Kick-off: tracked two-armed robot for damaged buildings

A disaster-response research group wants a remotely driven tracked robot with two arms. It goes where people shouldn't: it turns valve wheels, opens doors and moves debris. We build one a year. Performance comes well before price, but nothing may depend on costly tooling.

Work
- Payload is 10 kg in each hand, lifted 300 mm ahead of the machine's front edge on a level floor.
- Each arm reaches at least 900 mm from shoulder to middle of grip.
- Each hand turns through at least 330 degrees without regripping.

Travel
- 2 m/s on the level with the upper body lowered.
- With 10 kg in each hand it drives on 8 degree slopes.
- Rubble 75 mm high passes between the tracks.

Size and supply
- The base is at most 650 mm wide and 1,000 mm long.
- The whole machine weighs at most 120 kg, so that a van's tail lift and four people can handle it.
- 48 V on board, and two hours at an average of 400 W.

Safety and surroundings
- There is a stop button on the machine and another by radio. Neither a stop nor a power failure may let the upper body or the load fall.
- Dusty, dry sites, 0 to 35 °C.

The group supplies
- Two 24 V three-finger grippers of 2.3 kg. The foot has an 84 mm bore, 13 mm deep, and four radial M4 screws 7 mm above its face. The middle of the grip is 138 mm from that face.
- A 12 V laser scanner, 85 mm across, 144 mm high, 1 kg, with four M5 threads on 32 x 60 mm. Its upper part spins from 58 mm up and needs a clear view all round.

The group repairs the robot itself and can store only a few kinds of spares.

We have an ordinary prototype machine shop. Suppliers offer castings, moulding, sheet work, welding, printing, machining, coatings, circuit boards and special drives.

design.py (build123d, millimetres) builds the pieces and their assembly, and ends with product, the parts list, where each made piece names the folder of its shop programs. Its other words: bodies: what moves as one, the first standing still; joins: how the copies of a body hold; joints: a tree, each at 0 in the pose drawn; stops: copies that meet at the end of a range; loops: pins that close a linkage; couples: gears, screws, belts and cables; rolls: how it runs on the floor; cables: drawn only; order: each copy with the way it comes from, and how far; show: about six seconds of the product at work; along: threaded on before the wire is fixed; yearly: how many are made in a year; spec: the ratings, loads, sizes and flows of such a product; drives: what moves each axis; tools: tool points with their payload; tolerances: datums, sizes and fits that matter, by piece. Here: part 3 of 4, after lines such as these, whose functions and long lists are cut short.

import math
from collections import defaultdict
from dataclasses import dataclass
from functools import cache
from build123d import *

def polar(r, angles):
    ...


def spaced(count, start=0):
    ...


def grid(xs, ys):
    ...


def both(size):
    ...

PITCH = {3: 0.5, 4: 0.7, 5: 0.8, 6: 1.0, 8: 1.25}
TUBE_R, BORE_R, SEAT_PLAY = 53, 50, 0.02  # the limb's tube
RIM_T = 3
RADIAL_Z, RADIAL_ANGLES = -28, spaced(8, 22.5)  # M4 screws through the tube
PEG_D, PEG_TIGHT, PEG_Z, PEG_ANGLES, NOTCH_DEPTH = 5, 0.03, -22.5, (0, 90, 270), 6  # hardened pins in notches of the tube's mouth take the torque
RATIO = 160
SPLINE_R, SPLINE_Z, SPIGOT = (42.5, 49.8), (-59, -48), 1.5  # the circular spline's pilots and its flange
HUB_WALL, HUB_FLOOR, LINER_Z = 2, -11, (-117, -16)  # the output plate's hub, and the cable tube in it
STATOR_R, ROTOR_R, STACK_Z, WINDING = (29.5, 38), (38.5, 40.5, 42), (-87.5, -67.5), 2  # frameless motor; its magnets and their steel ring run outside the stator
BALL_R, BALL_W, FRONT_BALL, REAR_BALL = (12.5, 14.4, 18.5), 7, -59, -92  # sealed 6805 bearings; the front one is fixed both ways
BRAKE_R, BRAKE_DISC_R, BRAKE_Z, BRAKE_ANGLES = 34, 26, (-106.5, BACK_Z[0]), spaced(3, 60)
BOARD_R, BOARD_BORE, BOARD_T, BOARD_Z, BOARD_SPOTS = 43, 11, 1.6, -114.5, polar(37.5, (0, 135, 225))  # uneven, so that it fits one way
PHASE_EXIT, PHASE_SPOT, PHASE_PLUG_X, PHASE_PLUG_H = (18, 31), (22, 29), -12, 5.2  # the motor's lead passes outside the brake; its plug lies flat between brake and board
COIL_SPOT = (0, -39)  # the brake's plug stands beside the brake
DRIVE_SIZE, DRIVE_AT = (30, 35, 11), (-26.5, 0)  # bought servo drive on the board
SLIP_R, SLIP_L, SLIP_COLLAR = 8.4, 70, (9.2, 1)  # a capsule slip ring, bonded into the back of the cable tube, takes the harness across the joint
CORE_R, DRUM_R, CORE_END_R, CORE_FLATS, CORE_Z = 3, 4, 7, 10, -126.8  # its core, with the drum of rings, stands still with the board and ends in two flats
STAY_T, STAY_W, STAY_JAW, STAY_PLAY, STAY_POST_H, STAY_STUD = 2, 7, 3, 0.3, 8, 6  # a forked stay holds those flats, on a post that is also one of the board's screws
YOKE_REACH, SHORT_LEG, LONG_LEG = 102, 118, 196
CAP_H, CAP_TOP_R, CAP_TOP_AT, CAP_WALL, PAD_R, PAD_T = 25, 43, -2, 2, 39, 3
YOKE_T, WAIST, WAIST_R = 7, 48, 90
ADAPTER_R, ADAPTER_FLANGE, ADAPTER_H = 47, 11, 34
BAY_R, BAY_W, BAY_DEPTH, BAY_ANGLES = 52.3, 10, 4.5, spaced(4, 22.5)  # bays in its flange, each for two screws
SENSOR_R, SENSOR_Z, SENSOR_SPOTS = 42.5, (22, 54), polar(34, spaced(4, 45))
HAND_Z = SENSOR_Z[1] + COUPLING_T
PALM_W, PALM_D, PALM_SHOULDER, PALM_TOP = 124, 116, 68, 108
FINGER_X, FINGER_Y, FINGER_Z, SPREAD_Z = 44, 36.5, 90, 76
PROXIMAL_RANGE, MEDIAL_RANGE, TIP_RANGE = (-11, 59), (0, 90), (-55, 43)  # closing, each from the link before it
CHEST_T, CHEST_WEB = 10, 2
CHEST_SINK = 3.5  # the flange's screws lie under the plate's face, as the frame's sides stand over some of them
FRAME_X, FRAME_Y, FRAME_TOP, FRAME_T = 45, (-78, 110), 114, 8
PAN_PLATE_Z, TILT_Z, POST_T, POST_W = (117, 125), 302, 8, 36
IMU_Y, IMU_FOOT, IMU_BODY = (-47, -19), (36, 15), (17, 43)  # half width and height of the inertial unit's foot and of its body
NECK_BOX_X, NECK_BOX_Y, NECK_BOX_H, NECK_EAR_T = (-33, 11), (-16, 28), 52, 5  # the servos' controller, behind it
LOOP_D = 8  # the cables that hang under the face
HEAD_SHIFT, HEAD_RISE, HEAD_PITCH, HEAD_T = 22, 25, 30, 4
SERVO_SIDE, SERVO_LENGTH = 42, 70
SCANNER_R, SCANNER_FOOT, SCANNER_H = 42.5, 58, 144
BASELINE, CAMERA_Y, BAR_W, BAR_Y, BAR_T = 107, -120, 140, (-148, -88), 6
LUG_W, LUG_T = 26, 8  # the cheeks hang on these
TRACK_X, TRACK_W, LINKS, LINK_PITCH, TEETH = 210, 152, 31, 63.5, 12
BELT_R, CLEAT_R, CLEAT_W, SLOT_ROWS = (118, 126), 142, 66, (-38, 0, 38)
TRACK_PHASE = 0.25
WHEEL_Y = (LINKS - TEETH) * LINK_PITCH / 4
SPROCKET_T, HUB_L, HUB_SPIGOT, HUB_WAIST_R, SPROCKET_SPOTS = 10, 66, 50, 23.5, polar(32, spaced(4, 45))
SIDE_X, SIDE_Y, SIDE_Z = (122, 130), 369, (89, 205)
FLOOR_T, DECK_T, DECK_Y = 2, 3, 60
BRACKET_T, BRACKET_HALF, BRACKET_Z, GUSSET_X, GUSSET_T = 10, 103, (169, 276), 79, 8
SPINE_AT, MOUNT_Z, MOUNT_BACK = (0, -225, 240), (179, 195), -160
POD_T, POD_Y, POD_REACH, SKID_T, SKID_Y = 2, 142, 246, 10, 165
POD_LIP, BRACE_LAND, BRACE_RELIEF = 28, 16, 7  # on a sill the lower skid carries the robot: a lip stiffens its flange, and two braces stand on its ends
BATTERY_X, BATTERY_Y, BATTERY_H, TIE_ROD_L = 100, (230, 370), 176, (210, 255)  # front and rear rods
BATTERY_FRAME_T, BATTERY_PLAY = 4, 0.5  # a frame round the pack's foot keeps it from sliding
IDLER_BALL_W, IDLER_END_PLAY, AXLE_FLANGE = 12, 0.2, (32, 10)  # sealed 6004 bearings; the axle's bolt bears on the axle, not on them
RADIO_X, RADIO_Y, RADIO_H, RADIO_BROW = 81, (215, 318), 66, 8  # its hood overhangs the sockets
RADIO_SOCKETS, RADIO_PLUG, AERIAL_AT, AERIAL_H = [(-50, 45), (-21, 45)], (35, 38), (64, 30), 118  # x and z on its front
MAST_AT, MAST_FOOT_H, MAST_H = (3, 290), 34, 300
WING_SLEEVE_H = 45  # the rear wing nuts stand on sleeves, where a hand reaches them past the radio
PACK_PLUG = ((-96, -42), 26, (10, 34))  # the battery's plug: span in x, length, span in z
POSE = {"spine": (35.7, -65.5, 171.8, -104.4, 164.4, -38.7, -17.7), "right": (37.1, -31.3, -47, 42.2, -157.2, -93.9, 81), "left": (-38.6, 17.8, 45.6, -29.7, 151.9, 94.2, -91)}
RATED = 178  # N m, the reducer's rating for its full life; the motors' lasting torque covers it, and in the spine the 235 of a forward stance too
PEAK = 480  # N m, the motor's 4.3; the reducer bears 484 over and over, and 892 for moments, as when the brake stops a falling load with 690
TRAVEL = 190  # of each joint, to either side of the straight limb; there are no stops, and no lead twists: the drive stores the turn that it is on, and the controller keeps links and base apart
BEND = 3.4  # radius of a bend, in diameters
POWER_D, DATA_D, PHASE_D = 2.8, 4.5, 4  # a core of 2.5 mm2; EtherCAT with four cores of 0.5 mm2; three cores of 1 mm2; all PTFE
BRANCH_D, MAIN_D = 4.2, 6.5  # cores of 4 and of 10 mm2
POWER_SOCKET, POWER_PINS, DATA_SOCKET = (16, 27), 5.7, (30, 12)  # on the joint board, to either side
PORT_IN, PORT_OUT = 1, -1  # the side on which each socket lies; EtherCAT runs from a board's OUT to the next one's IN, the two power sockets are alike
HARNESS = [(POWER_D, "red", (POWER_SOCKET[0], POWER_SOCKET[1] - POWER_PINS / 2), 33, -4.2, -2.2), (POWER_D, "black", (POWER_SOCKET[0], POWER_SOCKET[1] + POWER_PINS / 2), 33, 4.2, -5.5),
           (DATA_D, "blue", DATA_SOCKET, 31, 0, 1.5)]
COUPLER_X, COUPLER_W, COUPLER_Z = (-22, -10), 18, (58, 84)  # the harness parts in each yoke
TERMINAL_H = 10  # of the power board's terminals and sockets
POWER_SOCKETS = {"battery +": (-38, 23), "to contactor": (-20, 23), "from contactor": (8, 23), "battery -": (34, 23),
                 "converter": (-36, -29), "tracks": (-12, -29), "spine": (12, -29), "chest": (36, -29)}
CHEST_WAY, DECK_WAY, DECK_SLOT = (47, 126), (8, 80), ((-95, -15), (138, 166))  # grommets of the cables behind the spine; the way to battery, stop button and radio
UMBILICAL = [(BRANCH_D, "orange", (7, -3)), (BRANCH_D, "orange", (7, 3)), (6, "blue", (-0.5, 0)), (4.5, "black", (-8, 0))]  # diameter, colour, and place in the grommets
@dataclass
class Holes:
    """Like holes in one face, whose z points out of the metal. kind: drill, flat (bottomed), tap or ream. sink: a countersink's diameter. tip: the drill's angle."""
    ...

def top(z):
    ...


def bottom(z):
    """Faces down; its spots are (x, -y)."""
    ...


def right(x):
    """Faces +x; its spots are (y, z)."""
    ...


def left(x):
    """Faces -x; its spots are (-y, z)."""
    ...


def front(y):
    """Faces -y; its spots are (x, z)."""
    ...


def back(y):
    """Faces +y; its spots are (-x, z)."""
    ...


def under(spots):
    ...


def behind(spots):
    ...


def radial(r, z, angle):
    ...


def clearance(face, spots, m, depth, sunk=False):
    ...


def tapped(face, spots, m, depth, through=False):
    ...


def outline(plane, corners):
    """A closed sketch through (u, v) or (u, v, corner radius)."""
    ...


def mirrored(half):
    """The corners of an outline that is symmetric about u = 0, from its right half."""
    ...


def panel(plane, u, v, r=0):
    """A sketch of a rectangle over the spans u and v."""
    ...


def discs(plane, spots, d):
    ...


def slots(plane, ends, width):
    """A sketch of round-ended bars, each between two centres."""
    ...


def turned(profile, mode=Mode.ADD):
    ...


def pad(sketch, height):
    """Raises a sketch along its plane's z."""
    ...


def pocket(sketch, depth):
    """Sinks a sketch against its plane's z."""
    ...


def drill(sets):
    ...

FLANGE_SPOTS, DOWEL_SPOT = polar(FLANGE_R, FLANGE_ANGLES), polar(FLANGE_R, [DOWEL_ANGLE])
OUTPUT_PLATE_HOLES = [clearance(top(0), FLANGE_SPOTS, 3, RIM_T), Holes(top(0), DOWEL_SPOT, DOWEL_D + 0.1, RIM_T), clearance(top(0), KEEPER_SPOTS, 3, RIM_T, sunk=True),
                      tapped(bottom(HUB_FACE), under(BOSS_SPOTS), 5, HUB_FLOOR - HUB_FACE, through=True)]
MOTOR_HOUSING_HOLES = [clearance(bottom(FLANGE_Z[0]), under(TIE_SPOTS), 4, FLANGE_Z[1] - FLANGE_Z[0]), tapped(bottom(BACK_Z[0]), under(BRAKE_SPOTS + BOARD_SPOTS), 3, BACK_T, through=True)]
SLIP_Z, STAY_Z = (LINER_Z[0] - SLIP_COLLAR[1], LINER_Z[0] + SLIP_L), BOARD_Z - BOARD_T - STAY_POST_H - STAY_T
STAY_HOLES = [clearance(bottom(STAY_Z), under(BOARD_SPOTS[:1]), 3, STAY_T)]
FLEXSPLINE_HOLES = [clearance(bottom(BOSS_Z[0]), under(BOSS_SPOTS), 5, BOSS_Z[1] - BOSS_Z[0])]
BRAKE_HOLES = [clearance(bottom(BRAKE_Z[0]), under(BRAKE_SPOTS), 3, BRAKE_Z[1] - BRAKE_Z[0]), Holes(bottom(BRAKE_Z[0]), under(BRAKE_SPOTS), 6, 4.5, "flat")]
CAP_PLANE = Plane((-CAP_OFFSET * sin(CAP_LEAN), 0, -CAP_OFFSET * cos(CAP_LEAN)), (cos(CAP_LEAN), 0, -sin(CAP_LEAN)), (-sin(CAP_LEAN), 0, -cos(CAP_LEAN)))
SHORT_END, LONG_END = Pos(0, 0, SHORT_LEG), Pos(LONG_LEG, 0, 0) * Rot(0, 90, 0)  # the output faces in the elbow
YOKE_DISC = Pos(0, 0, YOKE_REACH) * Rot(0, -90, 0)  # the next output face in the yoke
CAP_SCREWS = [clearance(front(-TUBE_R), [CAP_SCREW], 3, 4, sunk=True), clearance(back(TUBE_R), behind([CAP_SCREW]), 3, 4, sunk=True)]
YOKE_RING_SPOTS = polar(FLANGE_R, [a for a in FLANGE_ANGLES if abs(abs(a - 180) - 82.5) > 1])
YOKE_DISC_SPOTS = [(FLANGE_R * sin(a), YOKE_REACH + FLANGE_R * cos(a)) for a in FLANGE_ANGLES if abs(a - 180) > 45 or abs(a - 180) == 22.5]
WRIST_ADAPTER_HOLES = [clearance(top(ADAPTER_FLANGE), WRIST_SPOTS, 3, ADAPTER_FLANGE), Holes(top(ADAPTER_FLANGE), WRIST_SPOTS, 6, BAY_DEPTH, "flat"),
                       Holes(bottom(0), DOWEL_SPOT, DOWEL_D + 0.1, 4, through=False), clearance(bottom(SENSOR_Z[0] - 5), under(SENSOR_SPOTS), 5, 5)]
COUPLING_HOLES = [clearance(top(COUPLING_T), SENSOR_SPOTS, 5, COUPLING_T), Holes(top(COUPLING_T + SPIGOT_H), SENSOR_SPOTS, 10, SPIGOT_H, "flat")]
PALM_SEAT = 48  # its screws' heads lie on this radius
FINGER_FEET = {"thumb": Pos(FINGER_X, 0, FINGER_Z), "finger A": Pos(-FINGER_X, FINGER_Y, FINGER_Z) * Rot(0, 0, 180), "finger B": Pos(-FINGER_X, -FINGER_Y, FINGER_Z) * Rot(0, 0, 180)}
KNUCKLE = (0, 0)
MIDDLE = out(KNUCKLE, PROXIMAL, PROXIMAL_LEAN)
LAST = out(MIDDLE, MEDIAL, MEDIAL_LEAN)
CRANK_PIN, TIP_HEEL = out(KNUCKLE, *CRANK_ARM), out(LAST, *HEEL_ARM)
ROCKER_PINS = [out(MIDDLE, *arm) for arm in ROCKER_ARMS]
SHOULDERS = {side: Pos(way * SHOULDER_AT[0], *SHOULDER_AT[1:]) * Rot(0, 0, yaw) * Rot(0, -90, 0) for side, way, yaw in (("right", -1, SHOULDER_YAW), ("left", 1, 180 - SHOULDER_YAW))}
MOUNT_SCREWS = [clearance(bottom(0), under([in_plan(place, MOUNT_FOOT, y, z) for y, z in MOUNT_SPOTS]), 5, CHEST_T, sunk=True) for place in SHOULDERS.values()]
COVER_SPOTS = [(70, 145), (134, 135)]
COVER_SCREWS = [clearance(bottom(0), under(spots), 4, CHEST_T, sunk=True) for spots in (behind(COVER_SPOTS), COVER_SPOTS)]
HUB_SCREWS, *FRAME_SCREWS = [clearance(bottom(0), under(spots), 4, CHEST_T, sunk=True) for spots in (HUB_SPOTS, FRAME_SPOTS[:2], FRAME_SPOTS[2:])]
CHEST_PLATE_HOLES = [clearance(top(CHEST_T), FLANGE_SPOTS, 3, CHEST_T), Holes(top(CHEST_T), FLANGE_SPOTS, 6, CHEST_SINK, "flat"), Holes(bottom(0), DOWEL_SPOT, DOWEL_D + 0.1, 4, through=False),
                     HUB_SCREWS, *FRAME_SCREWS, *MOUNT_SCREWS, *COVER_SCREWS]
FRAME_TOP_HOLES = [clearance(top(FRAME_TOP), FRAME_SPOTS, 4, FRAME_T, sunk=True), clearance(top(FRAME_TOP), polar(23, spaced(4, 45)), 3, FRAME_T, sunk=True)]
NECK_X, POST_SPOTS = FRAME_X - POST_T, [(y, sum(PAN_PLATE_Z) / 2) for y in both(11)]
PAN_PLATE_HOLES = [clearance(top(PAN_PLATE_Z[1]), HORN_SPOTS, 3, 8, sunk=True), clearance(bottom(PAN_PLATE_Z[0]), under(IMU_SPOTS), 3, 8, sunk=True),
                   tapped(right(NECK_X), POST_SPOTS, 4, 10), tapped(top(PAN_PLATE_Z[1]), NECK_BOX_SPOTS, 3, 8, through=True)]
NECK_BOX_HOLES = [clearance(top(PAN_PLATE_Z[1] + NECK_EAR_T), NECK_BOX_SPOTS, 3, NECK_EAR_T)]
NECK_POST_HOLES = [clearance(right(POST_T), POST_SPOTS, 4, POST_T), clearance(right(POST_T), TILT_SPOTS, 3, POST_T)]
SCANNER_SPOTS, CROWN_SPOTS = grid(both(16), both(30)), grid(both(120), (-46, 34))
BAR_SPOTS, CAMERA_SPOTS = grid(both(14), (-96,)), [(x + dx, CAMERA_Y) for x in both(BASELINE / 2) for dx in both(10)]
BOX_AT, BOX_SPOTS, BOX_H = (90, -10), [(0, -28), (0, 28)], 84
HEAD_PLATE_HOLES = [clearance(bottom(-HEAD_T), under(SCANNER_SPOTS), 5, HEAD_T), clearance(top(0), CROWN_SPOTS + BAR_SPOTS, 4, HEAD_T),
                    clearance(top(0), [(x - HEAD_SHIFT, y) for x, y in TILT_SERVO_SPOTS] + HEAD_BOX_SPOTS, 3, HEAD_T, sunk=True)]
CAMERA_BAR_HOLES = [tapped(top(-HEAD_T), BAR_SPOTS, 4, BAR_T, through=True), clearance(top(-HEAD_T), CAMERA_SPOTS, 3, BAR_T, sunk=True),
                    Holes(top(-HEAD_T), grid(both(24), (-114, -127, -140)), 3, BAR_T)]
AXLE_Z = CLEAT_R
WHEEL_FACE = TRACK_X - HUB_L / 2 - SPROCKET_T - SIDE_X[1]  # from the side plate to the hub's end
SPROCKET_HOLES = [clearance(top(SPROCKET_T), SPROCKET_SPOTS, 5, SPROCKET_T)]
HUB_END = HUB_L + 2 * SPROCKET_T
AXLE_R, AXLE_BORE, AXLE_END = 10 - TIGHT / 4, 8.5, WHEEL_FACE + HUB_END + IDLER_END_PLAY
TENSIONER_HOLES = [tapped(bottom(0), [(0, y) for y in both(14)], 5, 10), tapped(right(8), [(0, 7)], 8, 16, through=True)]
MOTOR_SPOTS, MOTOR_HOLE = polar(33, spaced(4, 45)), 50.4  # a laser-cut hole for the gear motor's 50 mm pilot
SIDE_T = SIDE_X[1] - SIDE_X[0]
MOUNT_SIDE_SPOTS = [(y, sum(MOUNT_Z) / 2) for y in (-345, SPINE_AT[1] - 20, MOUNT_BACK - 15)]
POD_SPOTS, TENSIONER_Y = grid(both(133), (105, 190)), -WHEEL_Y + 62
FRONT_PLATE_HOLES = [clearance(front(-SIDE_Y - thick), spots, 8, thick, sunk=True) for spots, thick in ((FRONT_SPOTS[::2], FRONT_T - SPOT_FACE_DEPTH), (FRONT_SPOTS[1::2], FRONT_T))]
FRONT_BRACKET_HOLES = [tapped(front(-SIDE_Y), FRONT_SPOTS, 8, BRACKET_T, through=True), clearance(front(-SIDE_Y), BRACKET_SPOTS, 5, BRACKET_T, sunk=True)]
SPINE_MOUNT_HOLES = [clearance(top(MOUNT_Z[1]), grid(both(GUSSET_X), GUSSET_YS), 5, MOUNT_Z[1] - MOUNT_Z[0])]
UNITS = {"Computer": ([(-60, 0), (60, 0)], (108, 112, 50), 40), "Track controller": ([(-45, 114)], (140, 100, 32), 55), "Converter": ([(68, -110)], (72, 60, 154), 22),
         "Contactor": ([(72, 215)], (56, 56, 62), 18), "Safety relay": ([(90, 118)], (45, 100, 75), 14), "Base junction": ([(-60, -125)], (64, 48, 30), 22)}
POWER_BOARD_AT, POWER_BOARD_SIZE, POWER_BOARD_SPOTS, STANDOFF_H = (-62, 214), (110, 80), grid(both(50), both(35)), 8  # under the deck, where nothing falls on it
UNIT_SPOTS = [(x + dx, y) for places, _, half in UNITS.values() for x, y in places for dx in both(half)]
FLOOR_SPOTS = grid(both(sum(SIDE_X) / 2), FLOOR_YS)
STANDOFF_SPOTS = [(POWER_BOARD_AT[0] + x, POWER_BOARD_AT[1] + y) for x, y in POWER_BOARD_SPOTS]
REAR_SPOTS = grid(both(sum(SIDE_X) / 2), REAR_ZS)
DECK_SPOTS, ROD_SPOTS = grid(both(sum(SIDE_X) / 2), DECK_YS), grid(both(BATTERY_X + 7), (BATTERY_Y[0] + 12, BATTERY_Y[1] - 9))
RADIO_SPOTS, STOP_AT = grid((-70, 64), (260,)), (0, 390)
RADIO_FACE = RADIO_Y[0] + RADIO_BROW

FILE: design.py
@cache
def make_radio_socket(d, length):
    """A round connector with its coupling nut; z = 0 lies on the radio's front."""
    with BuildPart() as socket:
        turned([(0, 0), (d / 2 - 3, 0), (d / 2 - 3, 3), (d / 2, 3), (d / 2, length, 2), (d / 4, length), (d / 4, length + 3), (0, length + 3)])
    return socket.part


@cache
def make_aerial():
    """A rubber aerial on its knuckle; it stands on the radio's front and points along +y."""
    with BuildPart() as aerial:
        turned([(0, 0), (7, 0), (7, 24, 2), (0, 24)])
        loft([discs(back(y), [(0, 16)], d) for y, d in ((0, 12), (AERIAL_H, 8))])
    return aerial.part


MAST_FOOT_HOLES = [tapped(top(MAST_FOOT_H), [(0, 0)], 8, 10)]


@cache
def make_mast_foot():
    with BuildPart() as foot:
        turned([(0, -8), (4, -8), (4, 0), (22, 0), (22, MAST_FOOT_H - 10, 3), (14, MAST_FOOT_H - 10), (14, MAST_FOOT_H, 1), (0, MAST_FOOT_H)])
        drill(MAST_FOOT_HOLES)
    return foot.part


@cache
def make_mast():
    with BuildPart() as mast:
        turned([(0, -8), (4, -8), (4, 0), (13, 0), (13, 12, 2), (9, 16), (9, MAST_H - MAST_FOOT_H, 3), (0, MAST_H - MAST_FOOT_H)])
    return mast.part


@cache
def make_wing_nut():
    """DIN 315, M6."""
    with BuildPart() as nut:
        turned([(3, 0), (6.5, 0), (5, 8), (3, 8)])
        for way in both(1):
            pad(outline(front(1.2), [(way * 4, 1), (way * 9, 2), (way * 17, 10, 4), (way * 13, 18, 3), (way * 4, 7)]), 2.4)
    return nut.part


@cache
def make_pack_plug():
    x, length, z = PACK_PLUG
    with BuildPart() as plug:
        pad(panel(front(BATTERY_Y[0]), x, z, 4), length)
        for u in (x[0] + 4, x[1] - 10):  # finger grips
            pocket(panel(top(z[1]), (u, u + 6), (BATTERY_Y[0] - length + 4, BATTERY_Y[0] - 6)), 2)
    return plug.part


@cache
def make_stop_button():
    """22 mm panel button: its collar stands on z = 0, its contact block lies below."""
    with BuildPart() as button:
        turned([(0, -44), (11, -44), (11, 0), (15, 0), (15, 14), (9, 14), (9, 20), (20, 20), (20, 32, 5), (0, 32)])
    return button.part


POD_HALF, SKID_SPOTS = BELT_R[0] - SKID_T - 1, grid(both(22), both(130))
POD_W = POD_REACH - SIDE_X[1]

POD_BRACE = [(0, BRACE_RELIEF - POD_HALF), (BRACE_LAND, BRACE_RELIEF - POD_HALF), (BRACE_LAND + BRACE_RELIEF, -POD_HALF), (POD_W, -POD_HALF), (POD_W, BRACE_LAND - POD_HALF),
             (BRACE_LAND, SIDE_Z[1] - AXLE_Z), (0, SIDE_Z[1] - AXLE_Z)]


@cache
def make_track_pod():
    """A channel inside the track's loop; its web lies on x = 0, and a brace is folded from each end of it."""
    inner, lip, end = POD_HALF - POD_T, POD_LIP - POD_HALF, POD_Y + 2 * POD_T
    with BuildPart() as pod:
        for way in both(1):
            pad(outline(top(-POD_HALF), [(x, way * y, *r) for x, y, *r in ((0, 0), (POD_T, 0), (POD_T, end - POD_T, POD_T), (POD_W, end - POD_T), (POD_W, end), (0, end, 2 * POD_T))][::way]), 2 * POD_HALF)
        extrude(outline(front(0), POD_BRACE), amount=end, both=True, mode=Mode.INTERSECT)
        pad(outline(front(POD_Y), [(POD_W, POD_HALF), (0, POD_HALF, 2 * POD_T), (0, -POD_HALF, 2 * POD_T), (POD_W, -POD_HALF, 2 * POD_T), (POD_W, lip), (POD_W - POD_T, lip),
                                    (POD_W - POD_T, -inner, POD_T), (POD_T, -inner, POD_T), (POD_T, inner, POD_T), (POD_W, inner)]), 2 * POD_Y)
        drill([clearance(right(POD_T), [(y, z - AXLE_Z) for y, z in POD_SPOTS], 5, POD_T)])
        drill([clearance(top(POD_HALF), [(TRACK_X - SIDE_X[1] + x, y) for x, y in SKID_SPOTS], 4, 2 * POD_HALF)])
    return pod.part


SKID_HOLES = [clearance(top(SKID_T), SKID_SPOTS, 4, SKID_T), Holes(top(SKID_T), SKID_SPOTS, 8, 5, "flat")]


@cache
def make_skid():
    with BuildPart() as skid:
        pad(outline(right(-31), mirrored([(SKID_Y, 0), (SKID_Y, SKID_T - 4), (SKID_Y - 4, SKID_T)])), 62)
        pocket(slots(top(SKID_T), [[(0, y) for y in both(SKID_Y - 35)]], 24), SKID_T)
        drill(SKID_HOLES)
    return skid.part


# Where everything goes, what moves as one, and in which order it is put together
PLACES, BODIES = defaultdict(list), {"chassis": []}
JOINS, JOINTS, STOPS, COUPLES, LOOPS, DRIVES, TOOLS, ORDER = [], [], [], [], [], [], [], []
HOUSINGS, OUTPUTS, ELBOWS, YOKES, WHEELS = {}, {}, {}, {}, []
WORLD = Location()
UP, DOWN, EAST, WEST, NORTH, SOUTH = (0, 0, 1), (0, 0, -1), (1, 0, 0), (-1, 0, 0), (0, 1, 0), (0, -1, 0)


def point(frame, *xyz):
    return [round(v, 4) for v in (frame * Pos(*xyz)).position]


def way(frame, direction):
    return [round(v, 7) for v in (frame * Pos(*direction)).position - frame.position]


def put(name, at, body):
    PLACES[name].append(at)
    BODIES.setdefault(body, []).append(f"{name}-{len(PLACES[name])}")
    return BODIES[body][-1]


def step(copies, frame=None, direction=UP, travel=30):
    copies = [copies] if isinstance(copies, str) else list(copies)
    return {"put": copies, "from": way(frame, direction), "travel": travel} if frame else {"put": copies}


def group(name, steps, frame=None, direction=UP, travel=30):
    return [{"group": name, "steps": steps}, step("@" + name, frame, direction, travel)]


def fasten(name, frame, sets, body, lift=0, room=8):
    """A locked screw in each hole: one step a face."""
    sets = sets if isinstance(sets, list) else [sets]
    return [step([put(name + ", thread lock", frame * at * Pos(0, 0, lift), body) for at in holes.places], frame * holes.face.location, UP, int(name.rpartition("x")[2]) + room) for holes in sets]


def hinge(name, on, moves, frame, axis=UP, span=None, **more):
    JOINTS.append({"name": name, "type": "hinge", "on": on, "moves": moves, "at": point(frame, 0, 0, 0), "axis": way(frame, axis), **({"range": list(span)} if span else {}), **more})


def actuator(name, housing, angle, fixed, turning, reverse=False):
    """The steps that build one actuator. reverse: its housing is on the outer link."""
    output, rotor = housing * Rot(0, 0, angle), name + " rotor"
    HOUSINGS[name], OUTPUTS[name] = (housing, fixed), (output, turning)
    h = lambda piece, z=0: put(piece, housing * Pos(0, 0, z), fixed)
    o = lambda piece: put(piece, output, turning)
    r = lambda piece, z=0: put(piece, housing * Pos(0, 0, z), rotor)
    move = lambda copies, direction, travel: step(copies, housing, direction, travel)
    kit = "Spine motor" if name.startswith("spine") else "Motor"
    gear, nut, spline, shield, case, stator, spring, clip, brake = map(h, ("Gear housing", "Bearing nut", "Circular spline", "Bearing plate", "Motor housing", kit + " stator", "Wave spring", "Retaining ring", "Brake"))
    ring, seal, plate, cup, tube, pointer = map(o, ("Output ring", "Lip seal", "Output plate", "Flexspline", "Cable tube", "Output encoder rotor"))
    shaft, magnets, plug, disc, code = map(r, ("Motor shaft", kit + " rotor", "Wave generator", "Brake disc", "Motor encoder disc"))
    roller, steady = (h("Crossed roller inner ring"), o("Crossed roller outer ring")), (o("Tube bearing inner ring"), r("Tube bearing outer ring"))
    balls = [(r("Motor bearing inner ring", z), h("Motor bearing outer ring", z)) for z in (FRONT_BALL, REAR_BALL)]
    dowel = put("Dowel", output * Pos(*DOWEL_SPOT[0], -RIM_T - 4), turning)
    sockets = [housing * radial(SPLINE_R[0] + 0.4, PEG_Z, a).location for a in PEG_ANGLES]
    pegs = [put("Torque pin", at, fixed) for at in sockets]
    on_board = housing * Pos(0, 0, BOARD_Z) * Rot(180, 0, 0)
    board, drive = put("Joint board", on_board, fixed), put("Servo drive", on_board * Pos(*DRIVE_AT, BOARD_T), fixed)
    readers, slip_ring = (h("Motor encoder head"), h("Output encoder stator")), (o("Slip ring case"), h("Slip ring core"))
    JOINS.extend([[seal, ring, "press"], [dowel, ring, "press"], [stator, case, "glue"], [magnets, shaft, "glue"], [tube, plate, "press"], [pointer, tube, "glue"], [code, shaft, "glue"], [steady[1], plug, "press"], [clip, shield, "snap"],
                  [slip_ring[0], tube, "glue"], *[[part, gear, "press"] for part in (roller[0], *pegs)], *[[part, shaft, "press"] for part in (plug, balls[0][0], balls[1][0])], *[[part, board, "solder"] for part in (drive, *readers)]])
    hinge(name, *((turning, fixed) if reverse else (fixed, turning)), housing, DOWN if reverse else UP, (-TRAVEL - angle, TRAVEL - angle))
    hinge(rotor, fixed, rotor, housing)
    COUPLES.append({"follows": rotor, "drive": name, "ratio": -RATIO, "between": [plug, cup], "unit": True})
    DRIVES.append({"joint": name, "by": [stator, magnets], "rated": RATED, "peak": PEAK, "speed": 69, "brake": True})
    # all that is pressed on the motor shaft goes on while both its ends are free for an anvil
    motor = [step(shield), move(balls[0], UP, 15), move(clip, UP, 8), *group(name + " shaft", [step(shaft), move(magnets, DOWN, 40), move(balls[1], DOWN, 30)], housing, DOWN, 25),
             *group(name + " generator", [step(plug), move(steady, UP, 8)], housing, UP, 20), *group(name + " stator", [step(case), move(spring, UP, 35), move(stator, UP, 30)], housing, DOWN, 50)]
    return [step(gear), *[step(peg, at, UP, 15) for peg, at in zip(pegs, sockets)], *group(name + " band", [step(ring), move(seal, DOWN, 10), move(dowel, UP, 10)], housing, UP, 25),
            move(roller, UP, 20), move(nut, UP, 12), move(o("Bearing shim"), UP, 12), *group(name + " output", [step(plate), move(tube, DOWN, 12)], housing, UP, 124),
            *fasten("Countersunk screw M3x8", output, OUTPUT_PLATE_HOLES[2], turning), move(cup, DOWN, 100), *fasten("Cap screw M5x12", output, FLEXSPLINE_HOLES, turning, room=90),
            move(spline, DOWN, 75), *group(name + " motor", motor, housing, DOWN, 80), *fasten("Cap screw M4x25", housing, MOTOR_HOUSING_HOLES[0], fixed),
            move((brake, disc), DOWN, 30), *fasten("Cap screw M3x12", housing, BRAKE_HOLES[0], fixed, -4.5), move(code, DOWN, 20), move(pointer, DOWN, 15),
            move([put("Board post, thread lock", housing * Pos(*spot, BOARD_Z), fixed) for spot in BOARD_SPOTS], DOWN, 30),
            *group(name + " board", [step(board), move(drive, DOWN, 10), move(readers, UP, 10)], housing, DOWN, 15),
            *fasten("Cap screw M3x6", housing, clearance(bottom(BOARD_Z - BOARD_T), under(BOARD_SPOTS[1:]), 3, BOARD_T), fixed),
            move(put("Stay post, thread lock", housing * Pos(*BOARD_SPOTS[0], STAY_Z + STAY_T), fixed), DOWN, 15), move(slip_ring, DOWN, SLIP_L + 5),
            move(h("Slip ring stay"), EAST, 20), *fasten("Cap screw M3x6", housing, STAY_HOLES, fixed)]


def seated(name, housing, angle, fixed, turning, reverse=False):
    """An actuator, pushed into its tube and screwed radially."""
    screws = [clearance(radial(TUBE_R, RADIAL_Z, a), [(0, 0)], 4, 3) for a in RADIAL_ANGLES]
    return [*group(name, actuator(name, housing, angle, fixed, turning, reverse), housing, UP, 122), *fasten("Countersunk screw M4x10", housing, screws, fixed)]


def azimuth(limb, frame, on):
    return seated(f"{limb} 1", frame, POSE[limb][0], on, f"{limb} yoke 1")


def limb_from_azimuth(limb, last, order):
    """Three yokes and three elbows. last: the body on the seventh output. Each actuator brings its leads with it; they are plugged together in the yoke, and the cap goes on last."""
    for k in (1, 2, 3):
        first, second, link, elbow = f"{limb} {2 * k}", f"{limb} {2 * k + 1}", f"{limb} yoke {k}", f"{limb} elbow {k}"
        yoke = YOKES[link] = OUTPUTS[f"{limb} {2 * k - 1}"][0]
        angles = POSE[limb][2 * k - 1:2 * k + 1]
        corner = ELBOWS[elbow] = yoke * YOKE_DISC * Rot(0, 0, -angles[0]) * SHORT_END.inverse()
        order.extend([step(put("Yoke", yoke, link), yoke, UP, 15), *fasten("Cap screw M3x16", yoke, clearance(top(YOKE_T), YOKE_RING_SPOTS, 3, YOKE_T), link),
                      step(put("Harness connector", yoke, link), yoke, EAST, 80)])
        order.extend(group(elbow, [step(put("Elbow body", corner, elbow)), *seated(first, corner * SHORT_END, angles[0], elbow, link, reverse=True),
                                   *seated(second, corner * LONG_END, angles[1], elbow, last if k == 3 else f"{limb} yoke {k + 1}")], yoke, EAST, 14))
        order.extend(fasten("Cap screw M3x12", yoke, clearance(left(3 - YOKE_T), behind(YOKE_DISC_SPOTS), 3, 4), link, room=50))
        rim = corner * CAP_PLANE.location
        cap, rubber = put("Elbow cap", rim, elbow), put("Elbow pad", rim * Pos(CAP_TOP_AT, 0, CAP_H - 1), elbow)
        lugs = [corner * holes.places[0] * Pos(0, 0, BORE_R - 0.5 - TUBE_R) for holes in CAP_SCREWS]
        inserts = [put("Insert M3", lug, elbow) for lug in lugs]
        JOINS.extend([[rubber, cap, "glue"], *[[insert, cap, "press"] for insert in inserts]])  # all inserts are knurled, and are pressed in hot
        order.extend([*group(elbow + " cap", [step(cap), step(rubber, rim, UP, 8), *[step(insert, lug, UP, 8) for insert, lug in zip(inserts, lugs)]], rim, UP, 30),
                      *fasten("Countersunk screw M3x8", corner, CAP_SCREWS, elbow)])
    return OUTPUTS[f"{limb} 7"][0]


def hand(side, flange, order):
    body, palm_at = f"{side} hand", flange * Pos(0, 0, HAND_Z)
    order.extend(group(f"{side} wrist", [step(put("Wrist adapter", flange, body)), step(put("Force sensor", flange, body), flange, UP, 20),
                                         *fasten("Cap screw M5x12", flange, WRIST_ADAPTER_HOLES[3], body)], flange, UP, 15))
    coupling = flange * Pos(0, 0, SENSOR_Z[1])
    order.extend([*fasten("Cap screw M3x16", flange, WRIST_ADAPTER_HOLES[0], body, -BAY_DEPTH), step(put("Hand coupling", coupling, body), flange, UP, 15), *fasten("Cap screw M5x12", coupling, COUPLING_HOLES[0], body)])
    palm = put("Gripper palm", palm_at, body)
    unit, sectors = [palm, put("Gripper palm pad", palm_at, body)], []
    for finger, foot in FINGER_FEET.items():
        name, at = f"{side} {finger}", palm_at * foot
        base, lower, middle, tip, crank, rod, rocker, tie = [f"{name} {part}" for part in ("knuckle", "proximal", "medial", "tip", "crank", "lower link", "rocker", "upper link")]
        if finger == "thumb":
            base = body
        else:
            pivot = at * Pos(-19, 0, SPREAD_Z - FINGER_Z) * Rot(180 * (finger == "finger B"), 0, 0)
            sectors.append(put("Driven spread sector" if finger == "finger A" else "Finger spread sector", pivot, base))
            hinge(f"{name} spread", body, base, pivot, EAST, (-8, 15) if finger == "finger A" else None)
        parts = [put(piece, at, on) for piece, on in (("Finger knuckle", base), ("Finger proximal phalanx", lower), ("Finger medial phalanx", middle), ("Fingertip", tip), ("Finger motor", base), ("Finger crank", crank),
                                                      ("Finger lower link", rod), ("Finger rocker", rocker), ("Finger upper link", tie), ("Finger proximal pad", lower), ("Finger medial pad", middle), ("Finger pad", tip))]
        unit += parts
        pin = lambda spot: at * Pos(spot[0], 0, spot[1])
        # the bought finger's return springs, and the slotted bars inside it that keep its tip parallel in a pinch, aren't drawn
        for k, (on, moves, spot, travel) in enumerate(((base, lower, KNUCKLE, PROXIMAL_RANGE), (lower, middle, MIDDLE, MEDIAL_RANGE), (middle, tip, LAST, TIP_RANGE))):
            hinge(moves, on, moves, pin(spot), SOUTH, travel, holds_by=parts[k:k + 2])
            STOPS.extend({"joint": moves, "at": end, "between": parts[k:k + 2]} for end in travel)
        for moves, on, spot in ((crank, base, KNUCKLE), (rod, crank, CRANK_PIN), (rocker, lower, MIDDLE), (tie, rocker, ROCKER_PINS[1])):
            hinge(moves, on, moves, pin(spot), SOUTH)
        LOOPS.extend({"between": pair, "at": point(pin(spot), 0, 0, 0), "axis": way(at, SOUTH)} for pair, spot in (([rod, rocker], ROCKER_PINS[0]), ([tie, tip], TIP_HEEL)))
        DRIVES.append({"joint": crank, "by": parts[4:6], "rated": 4, "peak": 7, "speed": 60})
    COUPLES.append({"follows": f"{side} finger B spread", "drive": f"{side} finger A spread", "ratio": -1, "between": sectors[::-1]})
    DRIVES.append({"joint": f"{side} finger A spread", "by": [palm, sectors[0]], "rated": 2, "peak": 3, "speed": 30})
    TOOLS.append({"on": palm, "at": point(palm_at, 0, 0, PALM_TOP + 30), "payload_kg": 10})  # in a wrapping grip; 2.5 between the fingertips
    order.extend([step(unit + sectors, flange, UP, 20), *fasten("Cap screw M4x12", palm_at, [clearance(radial(PALM_SEAT, 7, a), [(0, 0)], 4, 6) for a in spaced(4)], body)])


def running_gear(side, x):
    """One side plate with its motor and tensioner; then the steps for its pod, wheels and track."""
    face = lambda y: Plane((x * SIDE_X[1], y, AXLE_Z), (0, 1, 0), (x, 0, 0)).location
    rear, nose, block = face(WHEEL_Y), face(-WHEEL_Y), face(TENSIONER_Y)
    driven, idler = f"{side} sprocket", f"{side} idler"
    phases = Rot(0, 0, x * 30 * (0.5 - TRACK_PHASE)), Rot(0, 0, -x * 30 * TRACK_PHASE)
    motor, shaft = put("Track motor", rear, "chassis"), put("Track motor shaft", rear * phases[0], driven)
    inside = bottom(-SIDE_T)
    plate = [step(put("Side plate", Pos(x * sum(SIDE_X) / 2, 0, 0), "chassis")), step((motor, shaft), rear, DOWN, 100), *fasten("Cap screw M6x16", rear, clearance(top(0), MOTOR_SPOTS, 6, 8), "chassis"),
             step(put("Tensioner", block, "chassis"), block, UP, 15), *fasten("Cap screw M5x16", block, clearance(inside, TENSIONER_HOLES[0].spots, 5, 8), "chassis"),
             *fasten("Cap screw M8x45", block, TENSIONER_HOLES[1], "chassis", 7)]
    pod = Pos(x * SIDE_X[1], 0, AXLE_Z) * Rot(0, 0, 90 - 90 * x)
    steps = [step(put("Track pod", pod, "chassis"))]
    for flip in (0, 180):
        skid = pod * Pos(TRACK_X - SIDE_X[1], 0, 0) * Rot(flip, 0, 0) * Pos(0, 0, POD_HALF)
        steps += [step(put("Skid", skid, "chassis"), skid, UP, 15), *fasten("Cap screw M4x12", skid, SKID_HOLES[0], "chassis", -5),
                  step([put("Nut M4", skid * Pos(*spot, -POD_T - 3.2), "chassis") for spot in SKID_SPOTS], skid, DOWN, POD_LIP + 10)]
    steps = [*group(f"{side} pod", steps, pod, EAST, 20), *fasten("Cap screw M5x10", pod, clearance(right(POD_T), [(y, z - AXLE_Z) for y, z in POD_SPOTS], 5, POD_T), "chassis")]
    wheels = []
    for body, at, phase in ((driven, rear, phases[0]), (idler, nose, phases[1])):
        hub = at * phase * Pos(0, 0, WHEEL_FACE)
        core = put("Drive hub" if body == driven else "Idler hub", hub, body)
        parts = [step(core)]
        for seat in (hub * Pos(0, 0, SPROCKET_T) * Rot(180, 0, 0), hub * Pos(0, 0, SPROCKET_T + HUB_L)):
            wheels.append(put("Sprocket", seat, body))
            parts += [step(wheels[-1], seat, UP, 15), *fasten("Cap screw M5x20", seat, SPROCKET_HOLES, body)]
        for z, direction in ((0, DOWN), (HUB_END - IDLER_BALL_W, UP)) if body == idler else ():
            rings = put("Idler bearing inner ring", hub * Pos(0, 0, z), "chassis"), put("Idler bearing outer ring", hub * Pos(0, 0, z), body)
            JOINS.append([rings[1], core, "press"])
            parts.append(step(rings, hub, direction, 15))
        end, holder, screw = (hub * Pos(0, 0, 50), body, "M8x16") if body == driven else (nose * Pos(0, 0, AXLE_END), "chassis", "M8x140")
        if body == idler:  # one bolt, reached from outside, clamps the axle in its slot
            steps += [step(put("Slot nut", nose * Pos(0, 0, -SIDE_T), "chassis"), nose, DOWN, 12), step(put("Idler axle", nose, "chassis"), nose, UP, 15)]
        steps += [*group(body, parts, hub, UP, 95), step(put("End washer", end, holder), hub, UP, 45), *fasten("Cap screw " + screw, end, clearance(top(2), [(0, 0)], 8, 2), holder)]
        hinge(body, "chassis", body, at, (0, 0, x))
    track = put("Track", Pos(x * TRACK_X, 0, AXLE_Z) * Rot(0, 0, 90 - 90 * x), "chassis")
    COUPLES.extend({"follows": idler, "drive": driven, "between": [wheels[k + 2], wheels[k]], "belt": track} for k in (0, 1))
    WHEELS.append([driven, wheels[0]])
    DRIVES.append({"joint": driven, "by": [motor, shaft], "rated": 20, "peak": 60, "speed": 1085, "brake": True})
    return plate, [*steps, {"put": [track], "in_place": "opened"}]  # the belt is endless, and is slipped on with the idler slackened


def base():
    on = lambda name, at=WORLD: put(name, at, "chassis")
    gussets = [on("Gusset", Pos(x, 0, 0)) for x in both(GUSSET_X)]
    ORDER.extend([step(on("Spine mount")), *azimuth("spine", Pos(SPINE_AT), "chassis"), step(gussets, WORLD, UP, 20),
                  *fasten("Cap screw M5x25", WORLD, clearance(bottom(MOUNT_Z[0]), under(SPINE_MOUNT_HOLES[0].spots), 5, 16), "chassis"),
                  step(on("Front bracket"), WORLD, SOUTH, 20), *fasten("Countersunk screw M5x16", WORLD, FRONT_BRACKET_HOLES[1], "chassis")])
    later = []
    for side, x in (("right", -1), ("left", 1)):
        plate, wheels = running_gear(side, x)
        face = right(SIDE_X[1]) if x > 0 else left(-SIDE_X[1])
        ORDER.extend([*group(f"{side} side", plate, WORLD, (x, 0, 0), 130), *fasten("Cap screw M5x16", WORLD, clearance(face, [(x * y, z) for y, z in MOUNT_SIDE_SPOTS], 5, 8), "chassis")])
        later += wheels
    ORDER.extend(later)
    ground = Pos(0, 0, SIDE_Z[0])
    floor, posts = on("Floor", ground * Pos(0, 0, -FLOOR_T)), [on("Board standoff", ground * Pos(*spot, -FLOOR_T)) for spot in STANDOFF_SPOTS]
    JOINS.extend([post, floor, "press"] for post in posts)
    board = ground * Pos(*POWER_BOARD_AT, STANDOFF_H - FLOOR_T)
    steps = [step(floor), step(posts, WORLD, DOWN, 12), step(on("Power board", board), WORLD, UP, 15), *fasten("Cap screw M3x6", board, clearance(top(BOARD_T), POWER_BOARD_SPOTS, 3, BOARD_T), "chassis"),
             step([on(name, ground * Pos(*at)) for name, (places, *_) in UNITS.items() for at in places], WORLD, UP, 20),
             *fasten("Button screw M4x8", ground, clearance(bottom(-FLOOR_T), under(UNIT_SPOTS), 4, FLOOR_T), "chassis")]
    rear = Pos(0, SIDE_Y + DECK_T, 0) * Rot(90, 0, 0)
    ORDER.extend([*group("floor", steps, WORLD, DOWN, 170), *fasten("Button screw M4x10", ground, clearance(bottom(-FLOOR_T), under(FLOOR_SPOTS), 4, FLOOR_T), "chassis"),
                  step(on("Rear plate", rear), WORLD, NORTH, 20), *fasten("Button screw M4x10", rear, clearance(bottom(0), under(REAR_SPOTS), 4, DECK_T), "chassis"),
                  step(on("Front plate"), WORLD, SOUTH, 20), *fasten("Countersunk screw M8x16", WORLD, FRONT_PLATE_HOLES, "chassis")])
    deck = Pos(0, 0, SIDE_Z[1])
    lid = deck * Pos(0, 0, DECK_T + BATTERY_H)
    roof = lid * Pos(0, 0, DECK_T)
    on_radio = lambda name, spot: on(name, roof * front(RADIO_FACE).location * Pos(*spot))
    radio = [on("Radio", roof), *[on_radio("Radio socket", spot) for spot in RADIO_SOCKETS], on_radio("Radio plug", RADIO_PLUG), on_radio("Radio aerial", AERIAL_AT)]
    steps = [step(on("Battery lid", lid)), step(radio, WORLD, UP, 15), *fasten("Countersunk screw M3x8", lid, clearance(bottom(0), under(RADIO_SPOTS), 3, DECK_T), "chassis"),
             step(on("Antenna foot", roof * Pos(*MAST_AT, RADIO_H)), WORLD, UP, 15), step(on("Antenna", roof * Pos(*MAST_AT, RADIO_H + MAST_FOOT_H)), WORLD, UP, 15),
             step(on("Emergency stop button", roof * Pos(*STOP_AT)), WORLD, UP, 50), step(on("Stop button nut", lid * Pos(*STOP_AT, -6)), WORLD, DOWN, 45)]
    plate, grommet, edging = on("Deck", deck), on("Cable grommet", deck * Pos(*DECK_WAY, DECK_T)), on("Slot grommet", deck)
    JOINS.extend([part, plate, "glue"] for part in (grommet, edging))
    seat, on_rods = deck * Pos(0, 0, DECK_T), lambda name, frame, z, spots=ROD_SPOTS: [on(name, frame * Pos(*spot, z)) for spot in spots]
    nut, fore, aft = "Nut M6, thread lock", ROD_SPOTS[::2], ROD_SPOTS[1::2]
    rods = on_rods("Front tie rod", deck, TIE_ROD_L[0] - 10, fore) + on_rods("Tie rod", deck, TIE_ROD_L[1] - 10, aft)
    steps = [step(plate), step([grommet, edging], WORLD, UP, 15), step(on("Battery frame", seat), WORLD, UP, 15), step(rods, WORLD, UP, 30),
             step(on_rods(nut, deck, -5.2), WORLD, DOWN, 15), step(on_rods(nut, seat, BATTERY_FRAME_T), WORLD, UP, 250), step([on("Battery", seat), on("Battery plug", seat)], WORLD, UP, 250),
             step(on("Battery pad", seat), WORLD, UP, 250), *group("lid", steps, WORLD, UP, 120), step(on_rods(nut, roof, 0, fore), WORLD, UP, 60),
             step(on_rods("Rod sleeve", roof, 0, aft), WORLD, UP, 70), step(on_rods("Wing nut M6", roof, WING_SLEEVE_H, aft), WORLD, UP, 25)]
    ORDER.extend([*group("battery deck", steps, WORLD, UP, 30), *fasten("Button screw M4x10", deck, clearance(top(DECK_T), DECK_SPOTS, 4, DECK_T), "chassis")])


def chest(frame):
    on = lambda name, at=WORLD: put(name, frame * at, "chest")
    plate, grommet = on("Chest plate"), on("Cable grommet", Pos(*CHEST_WAY, CHEST_T))
    JOINS.append([grommet, plate, "glue"])
    steps = [step(plate), step(grommet, frame, UP, 15), step(on("Bus junction"), frame, UP, 20), *fasten("Countersunk screw M4x16", frame, HUB_SCREWS, "chest")]
    ORDER.extend([*group("chest", steps, frame, UP, 15), *fasten("Cap screw M3x16", frame, CHEST_PLATE_HOLES[0], "chest", -CHEST_SINK),
                  step([on("Frame side", Pos(x, 0, CHEST_T)) for x in both(FRAME_X - FRAME_T / 2)], frame, UP, 20), *fasten("Countersunk screw M4x16", frame, FRAME_SCREWS, "chest")])
    for side, x in (("right", -1), ("left", 1)):
        arm = [step(on("Shoulder mount", SHOULDERS[side])), *azimuth(side, frame * SHOULDERS[side], "chest")]
        hand(side, limb_from_azimuth(side, f"{side} hand", arm), arm)
        cover = on(f"{side.capitalize()} shoulder cover")
        inserts = [on("Insert M4", Pos(x * u, v, CHEST_T) * Rot(180, 0, 0)) for u, v in COVER_SPOTS]
        JOINS.extend([insert, cover, "press"] for insert in inserts)
        ORDER.extend([*group(f"{side} arm", arm, frame, UP, 120), *fasten("Countersunk screw M5x20", frame, MOUNT_SCREWS[x > 0], "chest"),
                      *group(f"{side} cover", [step(cover), step(inserts, frame, DOWN, 10)], frame, NORTH, 60), *fasten("Countersunk screw M4x16", frame, COVER_SCREWS[x > 0], "chest")])

def head(frame):
    tilt = frame * Pos(0, 0, TILT_Z) * Rot(HEAD_PITCH, 0, 0)
    at = tilt * Pos(HEAD_SHIFT, 0, HEAD_RISE)
    on = lambda name, place=WORLD: put(name, at * place, "head")
    pan = put("Pan servo", frame, "chest"), put("Pan servo horn", frame, "neck")
    nod = put("Tilt servo", tilt, "head"), put("Tilt servo horn", frame * Pos(0, 0, TILT_Z), "neck")
    scanner = on("Laser scanner foot"), put("Laser scanner head", at, "scanner")
    ORDER.extend([*group("pan unit", [step(put("Frame top", frame, "chest")), step(pan, frame, DOWN, 20), *fasten("Countersunk screw M3x16", frame, FRAME_TOP_HOLES[1], "chest"),
                                      *group("pan plate", [step(put("Pan plate", frame, "neck")), step(put("Inertial unit", frame, "neck"), frame, UP, 15), *fasten("Countersunk screw M3x16", frame, PAN_PLATE_HOLES[1], "neck")], frame, UP, 15),
                                      *fasten("Countersunk screw M3x16", frame, PAN_PLATE_HOLES[0], "neck"),
                                      step(put("Neck controller", frame, "neck"), frame, UP, 60), *fasten("Cap screw M3x12", frame, NECK_BOX_HOLES, "neck")], frame, UP, 60),
                  *fasten("Countersunk screw M4x16", frame, FRAME_TOP_HOLES[0], "chest")])
    mounts, post = HEAD_PLATE_HOLES[2], frame * Pos(NECK_X, 0, 0)
    steps = [step(on("Head plate")), step(nod, at, DOWN, 20), *fasten("Countersunk screw M3x10", at, clearance(mounts.face, mounts.spots[:4], 3, HEAD_T), "head")]
    steps += [step(scanner, at, UP, 20), *fasten("Cap screw M5x12", at, HEAD_PLATE_HOLES[0], "head", room=50),
              step(put("Neck post", post, "neck"), post, EAST, 15), *fasten("Cap screw M3x12", post, NECK_POST_HOLES[1], "neck")]
    steps += [step([on(name, Pos(x, BOX_AT[1], -HEAD_T)) for name, x in zip(("Scanner interface", "Camera hub"), both(BOX_AT[0]))], at, DOWN, 20),
              *fasten("Countersunk screw M3x10", at, clearance(mounts.face, mounts.spots[4:], 3, HEAD_T), "head"),
              *group("stereo pair", [step(on("Camera bar")), step([on("Camera", Pos(x, CAMERA_Y, -HEAD_T - BAR_T)) for x in both(BASELINE / 2)], at, DOWN, 15),
                                     *fasten("Countersunk screw M3x12", at, CAMERA_BAR_HOLES[1], "head")], at, DOWN, 15),
              *fasten("Button screw M4x10", at, clearance(top(0), BAR_SPOTS, 4, HEAD_T), "head")]
    crown, inserts = on("Crown"), [on("Insert M4", Pos(*spot) * Rot(180, 0, 0)) for spot in CROWN_SPOTS]
    JOINS.extend([insert, crown, "press"] for insert in inserts)
    steps += [*group("crown", [step(crown), step(inserts, at, DOWN, 10)], at, UP, 180), step(on("Left cheek"), at, EAST, 200), step(on("Right cheek"), at, WEST, 200),
              *fasten("Cap screw M4x20", at, clearance(bottom(-HEAD_T - LUG_T), under(CROWN_SPOTS), 4, LUG_T), "head")]
    ORDER.extend([*group("head", steps, frame, UP, 60), *fasten("Cap screw M4x16", post, NECK_POST_HOLES[0], "neck")])
    hinge("head pan", "chest", "neck", frame, UP, (-90, 90))
    hinge("head tilt", "neck", "head", tilt, EAST, (-45, 15))
    hinge("scanner", "head", "scanner", at)
    DRIVES.extend([*[{"joint": joint, "by": list(by), "rated": 5, "peak": 10, "speed": 120} for joint, by in (("head pan", pan), ("head tilt", nod))],
                   {"joint": "scanner", "by": list(scanner), "rated": 0.05, "peak": 0.1, "speed": 3600}])
    return at


base()
CHEST = limb_from_azimuth("spine", "chest", ORDER)
chest(CHEST)
HEAD = head(CHEST)


CABLES = []


def stops(body, frame, *points):
    return [(body, (frame * Pos(*p)).position) for p in points]


def cable(d, colour, corners):
    """A cable from corner to corner, with an arc at each."""
    through, free = [], corners[0][1]
    heading = lambda a, b: (b[1] - a[1]).normalized()
    note = lambda body, at, along: through.append([body, [round(v, 2) for v in at], [round(v, 4) for v in along]])
    note(*corners[0], heading(*corners[:2]))
    for before, (body, at), after in zip(corners, corners[1:], corners[2:]):
        into, out = heading(before, (body, at)), heading((body, at), after)
        reach = BEND * d * math.tan(math.radians(into.get_angle(out)) / 2)
        for spot, along in ((at - into * reach, into), (at + out * reach, out)):
            if (spot - free).dot(into) > 1:
                note(body, spot, along)
            free = spot
    note(*corners[-1], heading(*corners[-2:]))
    CABLES.append({"d": d, "finish": colour + " rubber", "through": through})


def socket(joint, spot, side, rise):
    """From a plug on a joint board, straight out of it."""
    frame, body = HOUSINGS[joint]
    return stops(body, frame, *[(spot[0], side * spot[1], BOARD_Z - BOARD_T - z) for z in (0, rise)])


def through_bore(joint, frame, lead, port=PORT_OUT):
    """A lead from a joint's board to the core of its slip ring. Returns its way on from the slip ring's case to the output face."""
    (housing, fixed), (_, turning), (d, colour, spot, rise, offset, x) = HOUSINGS[joint], OUTPUTS[joint], lead
    cable(d, colour, socket(joint, spot, port, rise) + stops(fixed, housing, (x, 0, BOARD_Z - BOARD_T - rise), (x, 0, CORE_Z)))
    across = Vector(way(frame, (0, offset, 0)))
    return [(body, at + across) for body, at in stops(turning, housing, (0, 0, SLIP_Z[1]), (0, 0, LINER_Z[1]))]


def harness(limb):
    """Power and data from board to board; the power ends at the last one. Returns the data cable as far as the last output face."""
    x = sum(COUPLER_X) / 2
    for lead in HARNESS:
        d, colour, spot, rise, offset, _ = lead
        fed = PORT_IN if spot == DATA_SOCKET else PORT_OUT  # an elbow's first actuator is fed through its bore
        for k in (1, 2, 3):
            link, elbow, joints = f"{limb} yoke {k}", f"{limb} elbow {k}", [f"{limb} {2 * k + n}" for n in (-1, 0, 1)]
            inside = lambda *points: stops(link, YOKES[link], *[(u, offset, z) for u, z in points])
            cable(d, colour, through_bore(joints[0], YOKES[link], lead) + inside((0, 10), (x, 30), (x, COUPLER_Z[0])))
            cable(d, colour, through_bore(joints[1], YOKES[link], lead, fed) + inside((x, YOKE_REACH), (x, COUPLER_Z[1])))
            low = SHORT_LEG + BOARD_Z - BOARD_T - rise
            corners = [(spot[0], -spot[1], -spot[0]), (spot[0] + 28, spot[1], -spot[0])] if fed == PORT_IN else [(*spot, low), (spot[0] + 16, spot[1], low), (spot[0] + 36, spot[1], -spot[0])]
            cable(d, colour, socket(joints[1], spot, -fed, 1)[:1] + stops(elbow, ELBOWS[elbow], *corners) + socket(joints[2], spot, PORT_IN, 1)[:1])
    return through_bore(f"{limb} 7", OUTPUTS[f"{limb} 7"][0], HARNESS[-1])


for housing, body in HOUSINGS.values():
    flat, hook = BOARD_Z + PHASE_PLUG_H / 2, BRAKE_Z[1] - 5
    cable(PHASE_D, "yellow", stops(body, housing, (*PHASE_EXIT, STACK_Z[0] - WINDING), (PHASE_SPOT[0], PHASE_SPOT[1] + 7, flat), (PHASE_PLUG_X, PHASE_SPOT[1], flat)))
    cable(2, "white", stops(body, housing, (*polar(BRAKE_R, [-80])[0], hook), (*COIL_SPOT, hook), (*COIL_SPOT, BOARD_Z)))
in_base, in_chest, in_head = [lambda *points, body=body, frame=frame: stops(body, frame, *points) for body, frame in (("chassis", WORLD), ("chest", CHEST), ("head", HEAD))]
cable(DATA_D, "blue", harness("spine") + in_chest((0, 0, 28), (0, 62, 28)))
for arm, x in (("right", -1), ("left", 1)):
    flange, body = OUTPUTS[f"{arm} 7"]
    cable(DATA_D, "blue", harness(arm) + stops(body, flange, (0, 0, HAND_Z + PALM_TOP - 8)))
    for d, colour, spot, rise, offset, _ in HARNESS:
        cable(d, colour, socket(f"{arm} 1", spot, 1, rise) + in_chest((58 * x, 80 + offset, 42), (32 * x, 80 + offset, 42)))
    cable(2, "black", stops(body, flange, (11, 0, SENSOR_Z[1] - 10), (4, 0, SENSOR_Z[1] - 10), (4, 0, HAND_Z + PALM_TOP - 8)))
    # spare leads for other tools hang at the wrist
    for d, colour, angle, length in ((5, "orange", -105 if x < 0 else -80, 40), (3.5, "blue", -118, 38))[:2 if x < 0 else 1]:
        root = flange * Pos(0, 0, ADAPTER_H + 8) * Rot(0, 0, angle) * Pos(SENSOR_R, 0, 0) * Rot(0, 90, 0)
        tip = root * Pos(0, 0, 20) * Rot(0, 22 * x * (1 if colour == "orange" else -1), 0) * Pos(0, 0, length - 12)
        cable(d, colour, stops(body, root, (0, 0, 0), (0, 0, 20)) + stops(body, tip, (0, 0, 0)))
        ORDER.append(step(put("Wrist plug", tip, body), tip, UP, 10))


def from_board(name, height, aside=0):
    x, y = (a + b for a, b in zip(POWER_BOARD_AT, POWER_SOCKETS[name]))
    return in_base((x + aside, y, SIDE_Z[0] - FLOOR_T + STANDOFF_H + BOARD_T + TERMINAL_H), (x + aside, y, height))


def up_to_chest(number, start, z):
    """Through the deck, in a loop that lets the spine stand straight, and through the chest plate to the junction's back."""
    d, colour, (x, y) = UMBILICAL[number]
    u, v = DECK_WAY[0] + x, DECK_WAY[1] + y
    loop = in_base((u, v, start[-1][1].Z), (u, v, 430 - y), (u, 135 - y, 430 - y), (u, 135 - y, 240 - y), (u, 185 + y, 240 - y), (u, 185 + y, 440), (80 + x, 40 + y, 570))
    cable(d, colour, start + loop + in_chest((CHEST_WAY[0] + x, CHEST_WAY[1] + y, -40), (CHEST_WAY[0] + x, CHEST_WAY[1] + y, max(z - 8, 28)), (22 + x, 138, z), (x, 134, z), (x - 14, 110, z)))


for name, x in (("battery +", -72), ("battery -", -58)):
    z = SIDE_Z[1] + DECK_T + sum(PACK_PLUG[2]) / 2 + 2
    cable(MAIN_D, "black", from_board(name, 165) + in_base((x, 152, 165), (x, 152, z), (x, BATTERY_Y[0] - PACK_PLUG[1], z)))
for name, height, y in (("to contactor", 190, 205), ("from contactor", 178, 225)):
    cable(MAIN_D, "red", from_board(name, height) + in_base((72, y, height), (72, y, 151)))
cable(6, "red", from_board("converter", 150) + in_base((-98, -60, 150), (-10, -130, 198), (32, -130, 198)))
for number, (colour, side) in enumerate((("red", -1), ("black", 1))):
    cable(BRANCH_D, colour, from_board("tracks", 140, 3.6 * side) + in_base((-74 + 3.6 * side, 145, 140), (-74 + 3.6 * side, 145, 121)))
    up_to_chest(number, from_board("chest", 150, 3.6 * side), 48 - 5 * number)
    d, _, spot, rise, *_ = HARNESS[number]
    plug = socket("spine 1", spot, 1, rise)
    cable(d, colour, from_board("spine", 144, 3.6 * side) + in_base((-50 + 3.6 * side, 120, 144), (-12 + 3.6 * side, -70, 144), (-12 + 3.6 * side, -175, plug[1][1].Z)) + plug[::-1])
cable(DATA_D, "blue", in_base((-45, -149, 110), (-45, -175, 110), (-10, SPINE_AT[1] + 25, 95)) + socket("spine 1", DATA_SOCKET, 1, HARNESS[-1][3])[::-1])
up_to_chest(2, in_base((-45, -112, 119), (-45, -112, 172)), 36)
up_to_chest(3, in_base((50, 40, 139), (50, 40, 162), (0, 40, 162)), 28)
cable(6, "red", in_base((32, -125, 106), (-28, -125, 106)))
cable(4, "blue", in_base((-75, -56, 106), (-75, -101, 106)))
cable(4.5, "white", in_base((-35, -112, 119), (-35, -112, 156), (80, 40, 156), (80, 68, 156)))
cable(3.5, "black", in_base((100, 148, 164), (100, 148, 198), (-85, 148, 198), (-85, 148, 280), (-118, 200, 310), (-118, STOP_AT[1], 310), (*STOP_AT, 310), (*STOP_AT, 343)))
roof_z = SIDE_Z[1] + 2 * DECK_T + BATTERY_H
(socket_x, socket_z), (plug_x, plug_z) = [(x, roof_z + z) for x, z in (RADIO_SOCKETS[0], RADIO_PLUG)]
cable(4, "black", in_base((85, 158, 164), (85, 158, 184), (-26, 158, 184), (-26, 158, 330), (socket_x, 175, socket_z), (socket_x, RADIO_FACE - 15, socket_z)))
cable(4, "white", in_base((90, 168, 110), (90, 187, 110)))
cable(3, "white", in_base((67.5, 120, 105), (25, 120, 105)))
cable(4, "white", in_base((34, 56, 130), (34, 90, 130), (-36, 144, 178), (-36, 144, 260), (plug_x - 10, 180, 370), (plug_x, 180, plug_z), (plug_x, RADIO_FACE - 23, plug_z)))
cable(4, "blue", in_base((-30, -40, 139), (-30, -40, 164), (30, -40, 164), (30, -40, 139)))
cable(3, "blue", in_base((-60, 45, 139), (-60, 45, 152), (-60, 80, 152), (-60, 80, 121)))
cable(4, "red", in_base((80, -80, 115), (80, -56, 115)))
cable(4, "red", in_base((32, -92, 112), (-25, -92, 112), (-25, -56, 112)))
for start, x in ((6, -16), (18, 20)):
    cable(8.5, "black", in_base((start, 164, 108), (start, 185, 108), (x, 245, AXLE_Z), (x, WHEEL_Y - 42, AXLE_Z)))
in_neck, box_foot, box_top = lambda *points: stops("neck", CHEST, *points), -HEAD_T - BOX_H, PAN_PLATE_Z[1] + NECK_BOX_H
# the controller's two leads leave it upward, close to the pan axis, and arch over to the chest on the side away from the post
cable(3.5, "black", in_chest((-20, 88, 54), (-20, 88, 165), (-52, 56, 228)) + in_neck((-10, -2, 228), (-10, -2, box_top)))
cable(3, "black", in_neck((-16, 6, box_top), (-16, 6, 214)) + in_chest((-46, 52, 214), (-8, 78, 150), (-8, 78, 80), (-3, 26.8, 80)))
cable(3, "red", in_chest((22, 72, 54), (22, 72, 150)) + in_neck((28, 30, 150), (28, -30, 150), (IMU_BODY[0], -30, 150)))
cable(4, "black", in_neck((0, 10, box_top), (0, 10, box_top + 25)) + in_head((12, 5, -85), (0, 0, -60), (0, 0, -HEAD_T - SERVO_SIDE)))
# the thick cable rises in a loop behind the neck, which it pays out as the head pans
cable(LOOP_D, "black", in_chest((8, 90, 54), (8, 90, 225)) + in_neck((62, 70, 225)) + in_head((40, 0, -205), (BOX_AT[0] + 12, 0, -205), (BOX_AT[0], 10, box_foot)))
# the cameras' leads and their trigger lead hang in loops under the face
for d, loop in ((LOOP_D, ((-BASELINE / 2, CAMERA_Y + 15, -25), (-BASELINE / 2, -68, -25), (-32, -84, -72), (-22, -110, -110), (28, -120, -130), (86, -84, -122), (BOX_AT[0] + 8, -30, -124), (BOX_AT[0] + 8, -30, box_foot))),
                (LOOP_D, ((BASELINE / 2, CAMERA_Y + 15, -25), (BASELINE / 2, -68, -25), (66, -88, -70), (57, -122, -97), (23, -138, -108), (-10, -122, -92), (-18, -92, -58), (-14, -48, -38), (BOX_AT[0] - 20, -46, -38))),
                (3, ((-BASELINE / 2 + 14.5, -112, -30), (-8, -112, -30), (-8, -100, -60), (40, -100, -110), (62, -90, -75), (BOX_AT[0], -75, -70), (BOX_AT[0], BOX_AT[1] - 37, -70)))):
    cable(d, "black", in_head(*loop))
for colour, z, aside in (("red", -38, 22), ("orange", -54, 12)):
    cable(4, colour, in_head((BOX_AT[0], BOX_AT[1] - 37, z), (BOX_AT[0], -80, z), (BOX_AT[0] + aside, -80, -118), (BOX_AT[0] + aside / 2, -8 - aside / 2, -124), (BOX_AT[0] + aside / 2, -8 - aside / 2, box_foot)))
cable(4, "black", in_head((0, SCANNER_R, 22), (0, 70, 22), (0, 70, -25), (-BOX_AT[0], 70, -25), (-BOX_AT[0], BOX_AT[1] + 42, -25)))
cable(4, "black", in_head((20 - BOX_AT[0], -42, -16), (BOX_AT[0] - 20, -42, -16)))


def made(folder, material, finish, **more):
    return {"folder": folder, "material": material, "finish": finish, **more}


def bought(name, material, finish, grams, holes=(), threads=(), **more):
    threads = [*threads] + [{"male": False, "d": h.d, "pitch": PITCH[h.d], "from": point(at, 0, 0, 0), "to": point(at, 0, 0, -h.depth)} for h in holes if h.kind == "tap" for at in h.places]
    return {"bought": name, "material": material, "finish": finish, "grams": grams, **({"threads": threads} if threads else {}), **more}


def thread(male, d, pitch, z0, z1):
    return [{"male": male, "d": d, "pitch": pitch, "from": [0, 0, z0], "to": [0, 0, z1]}]
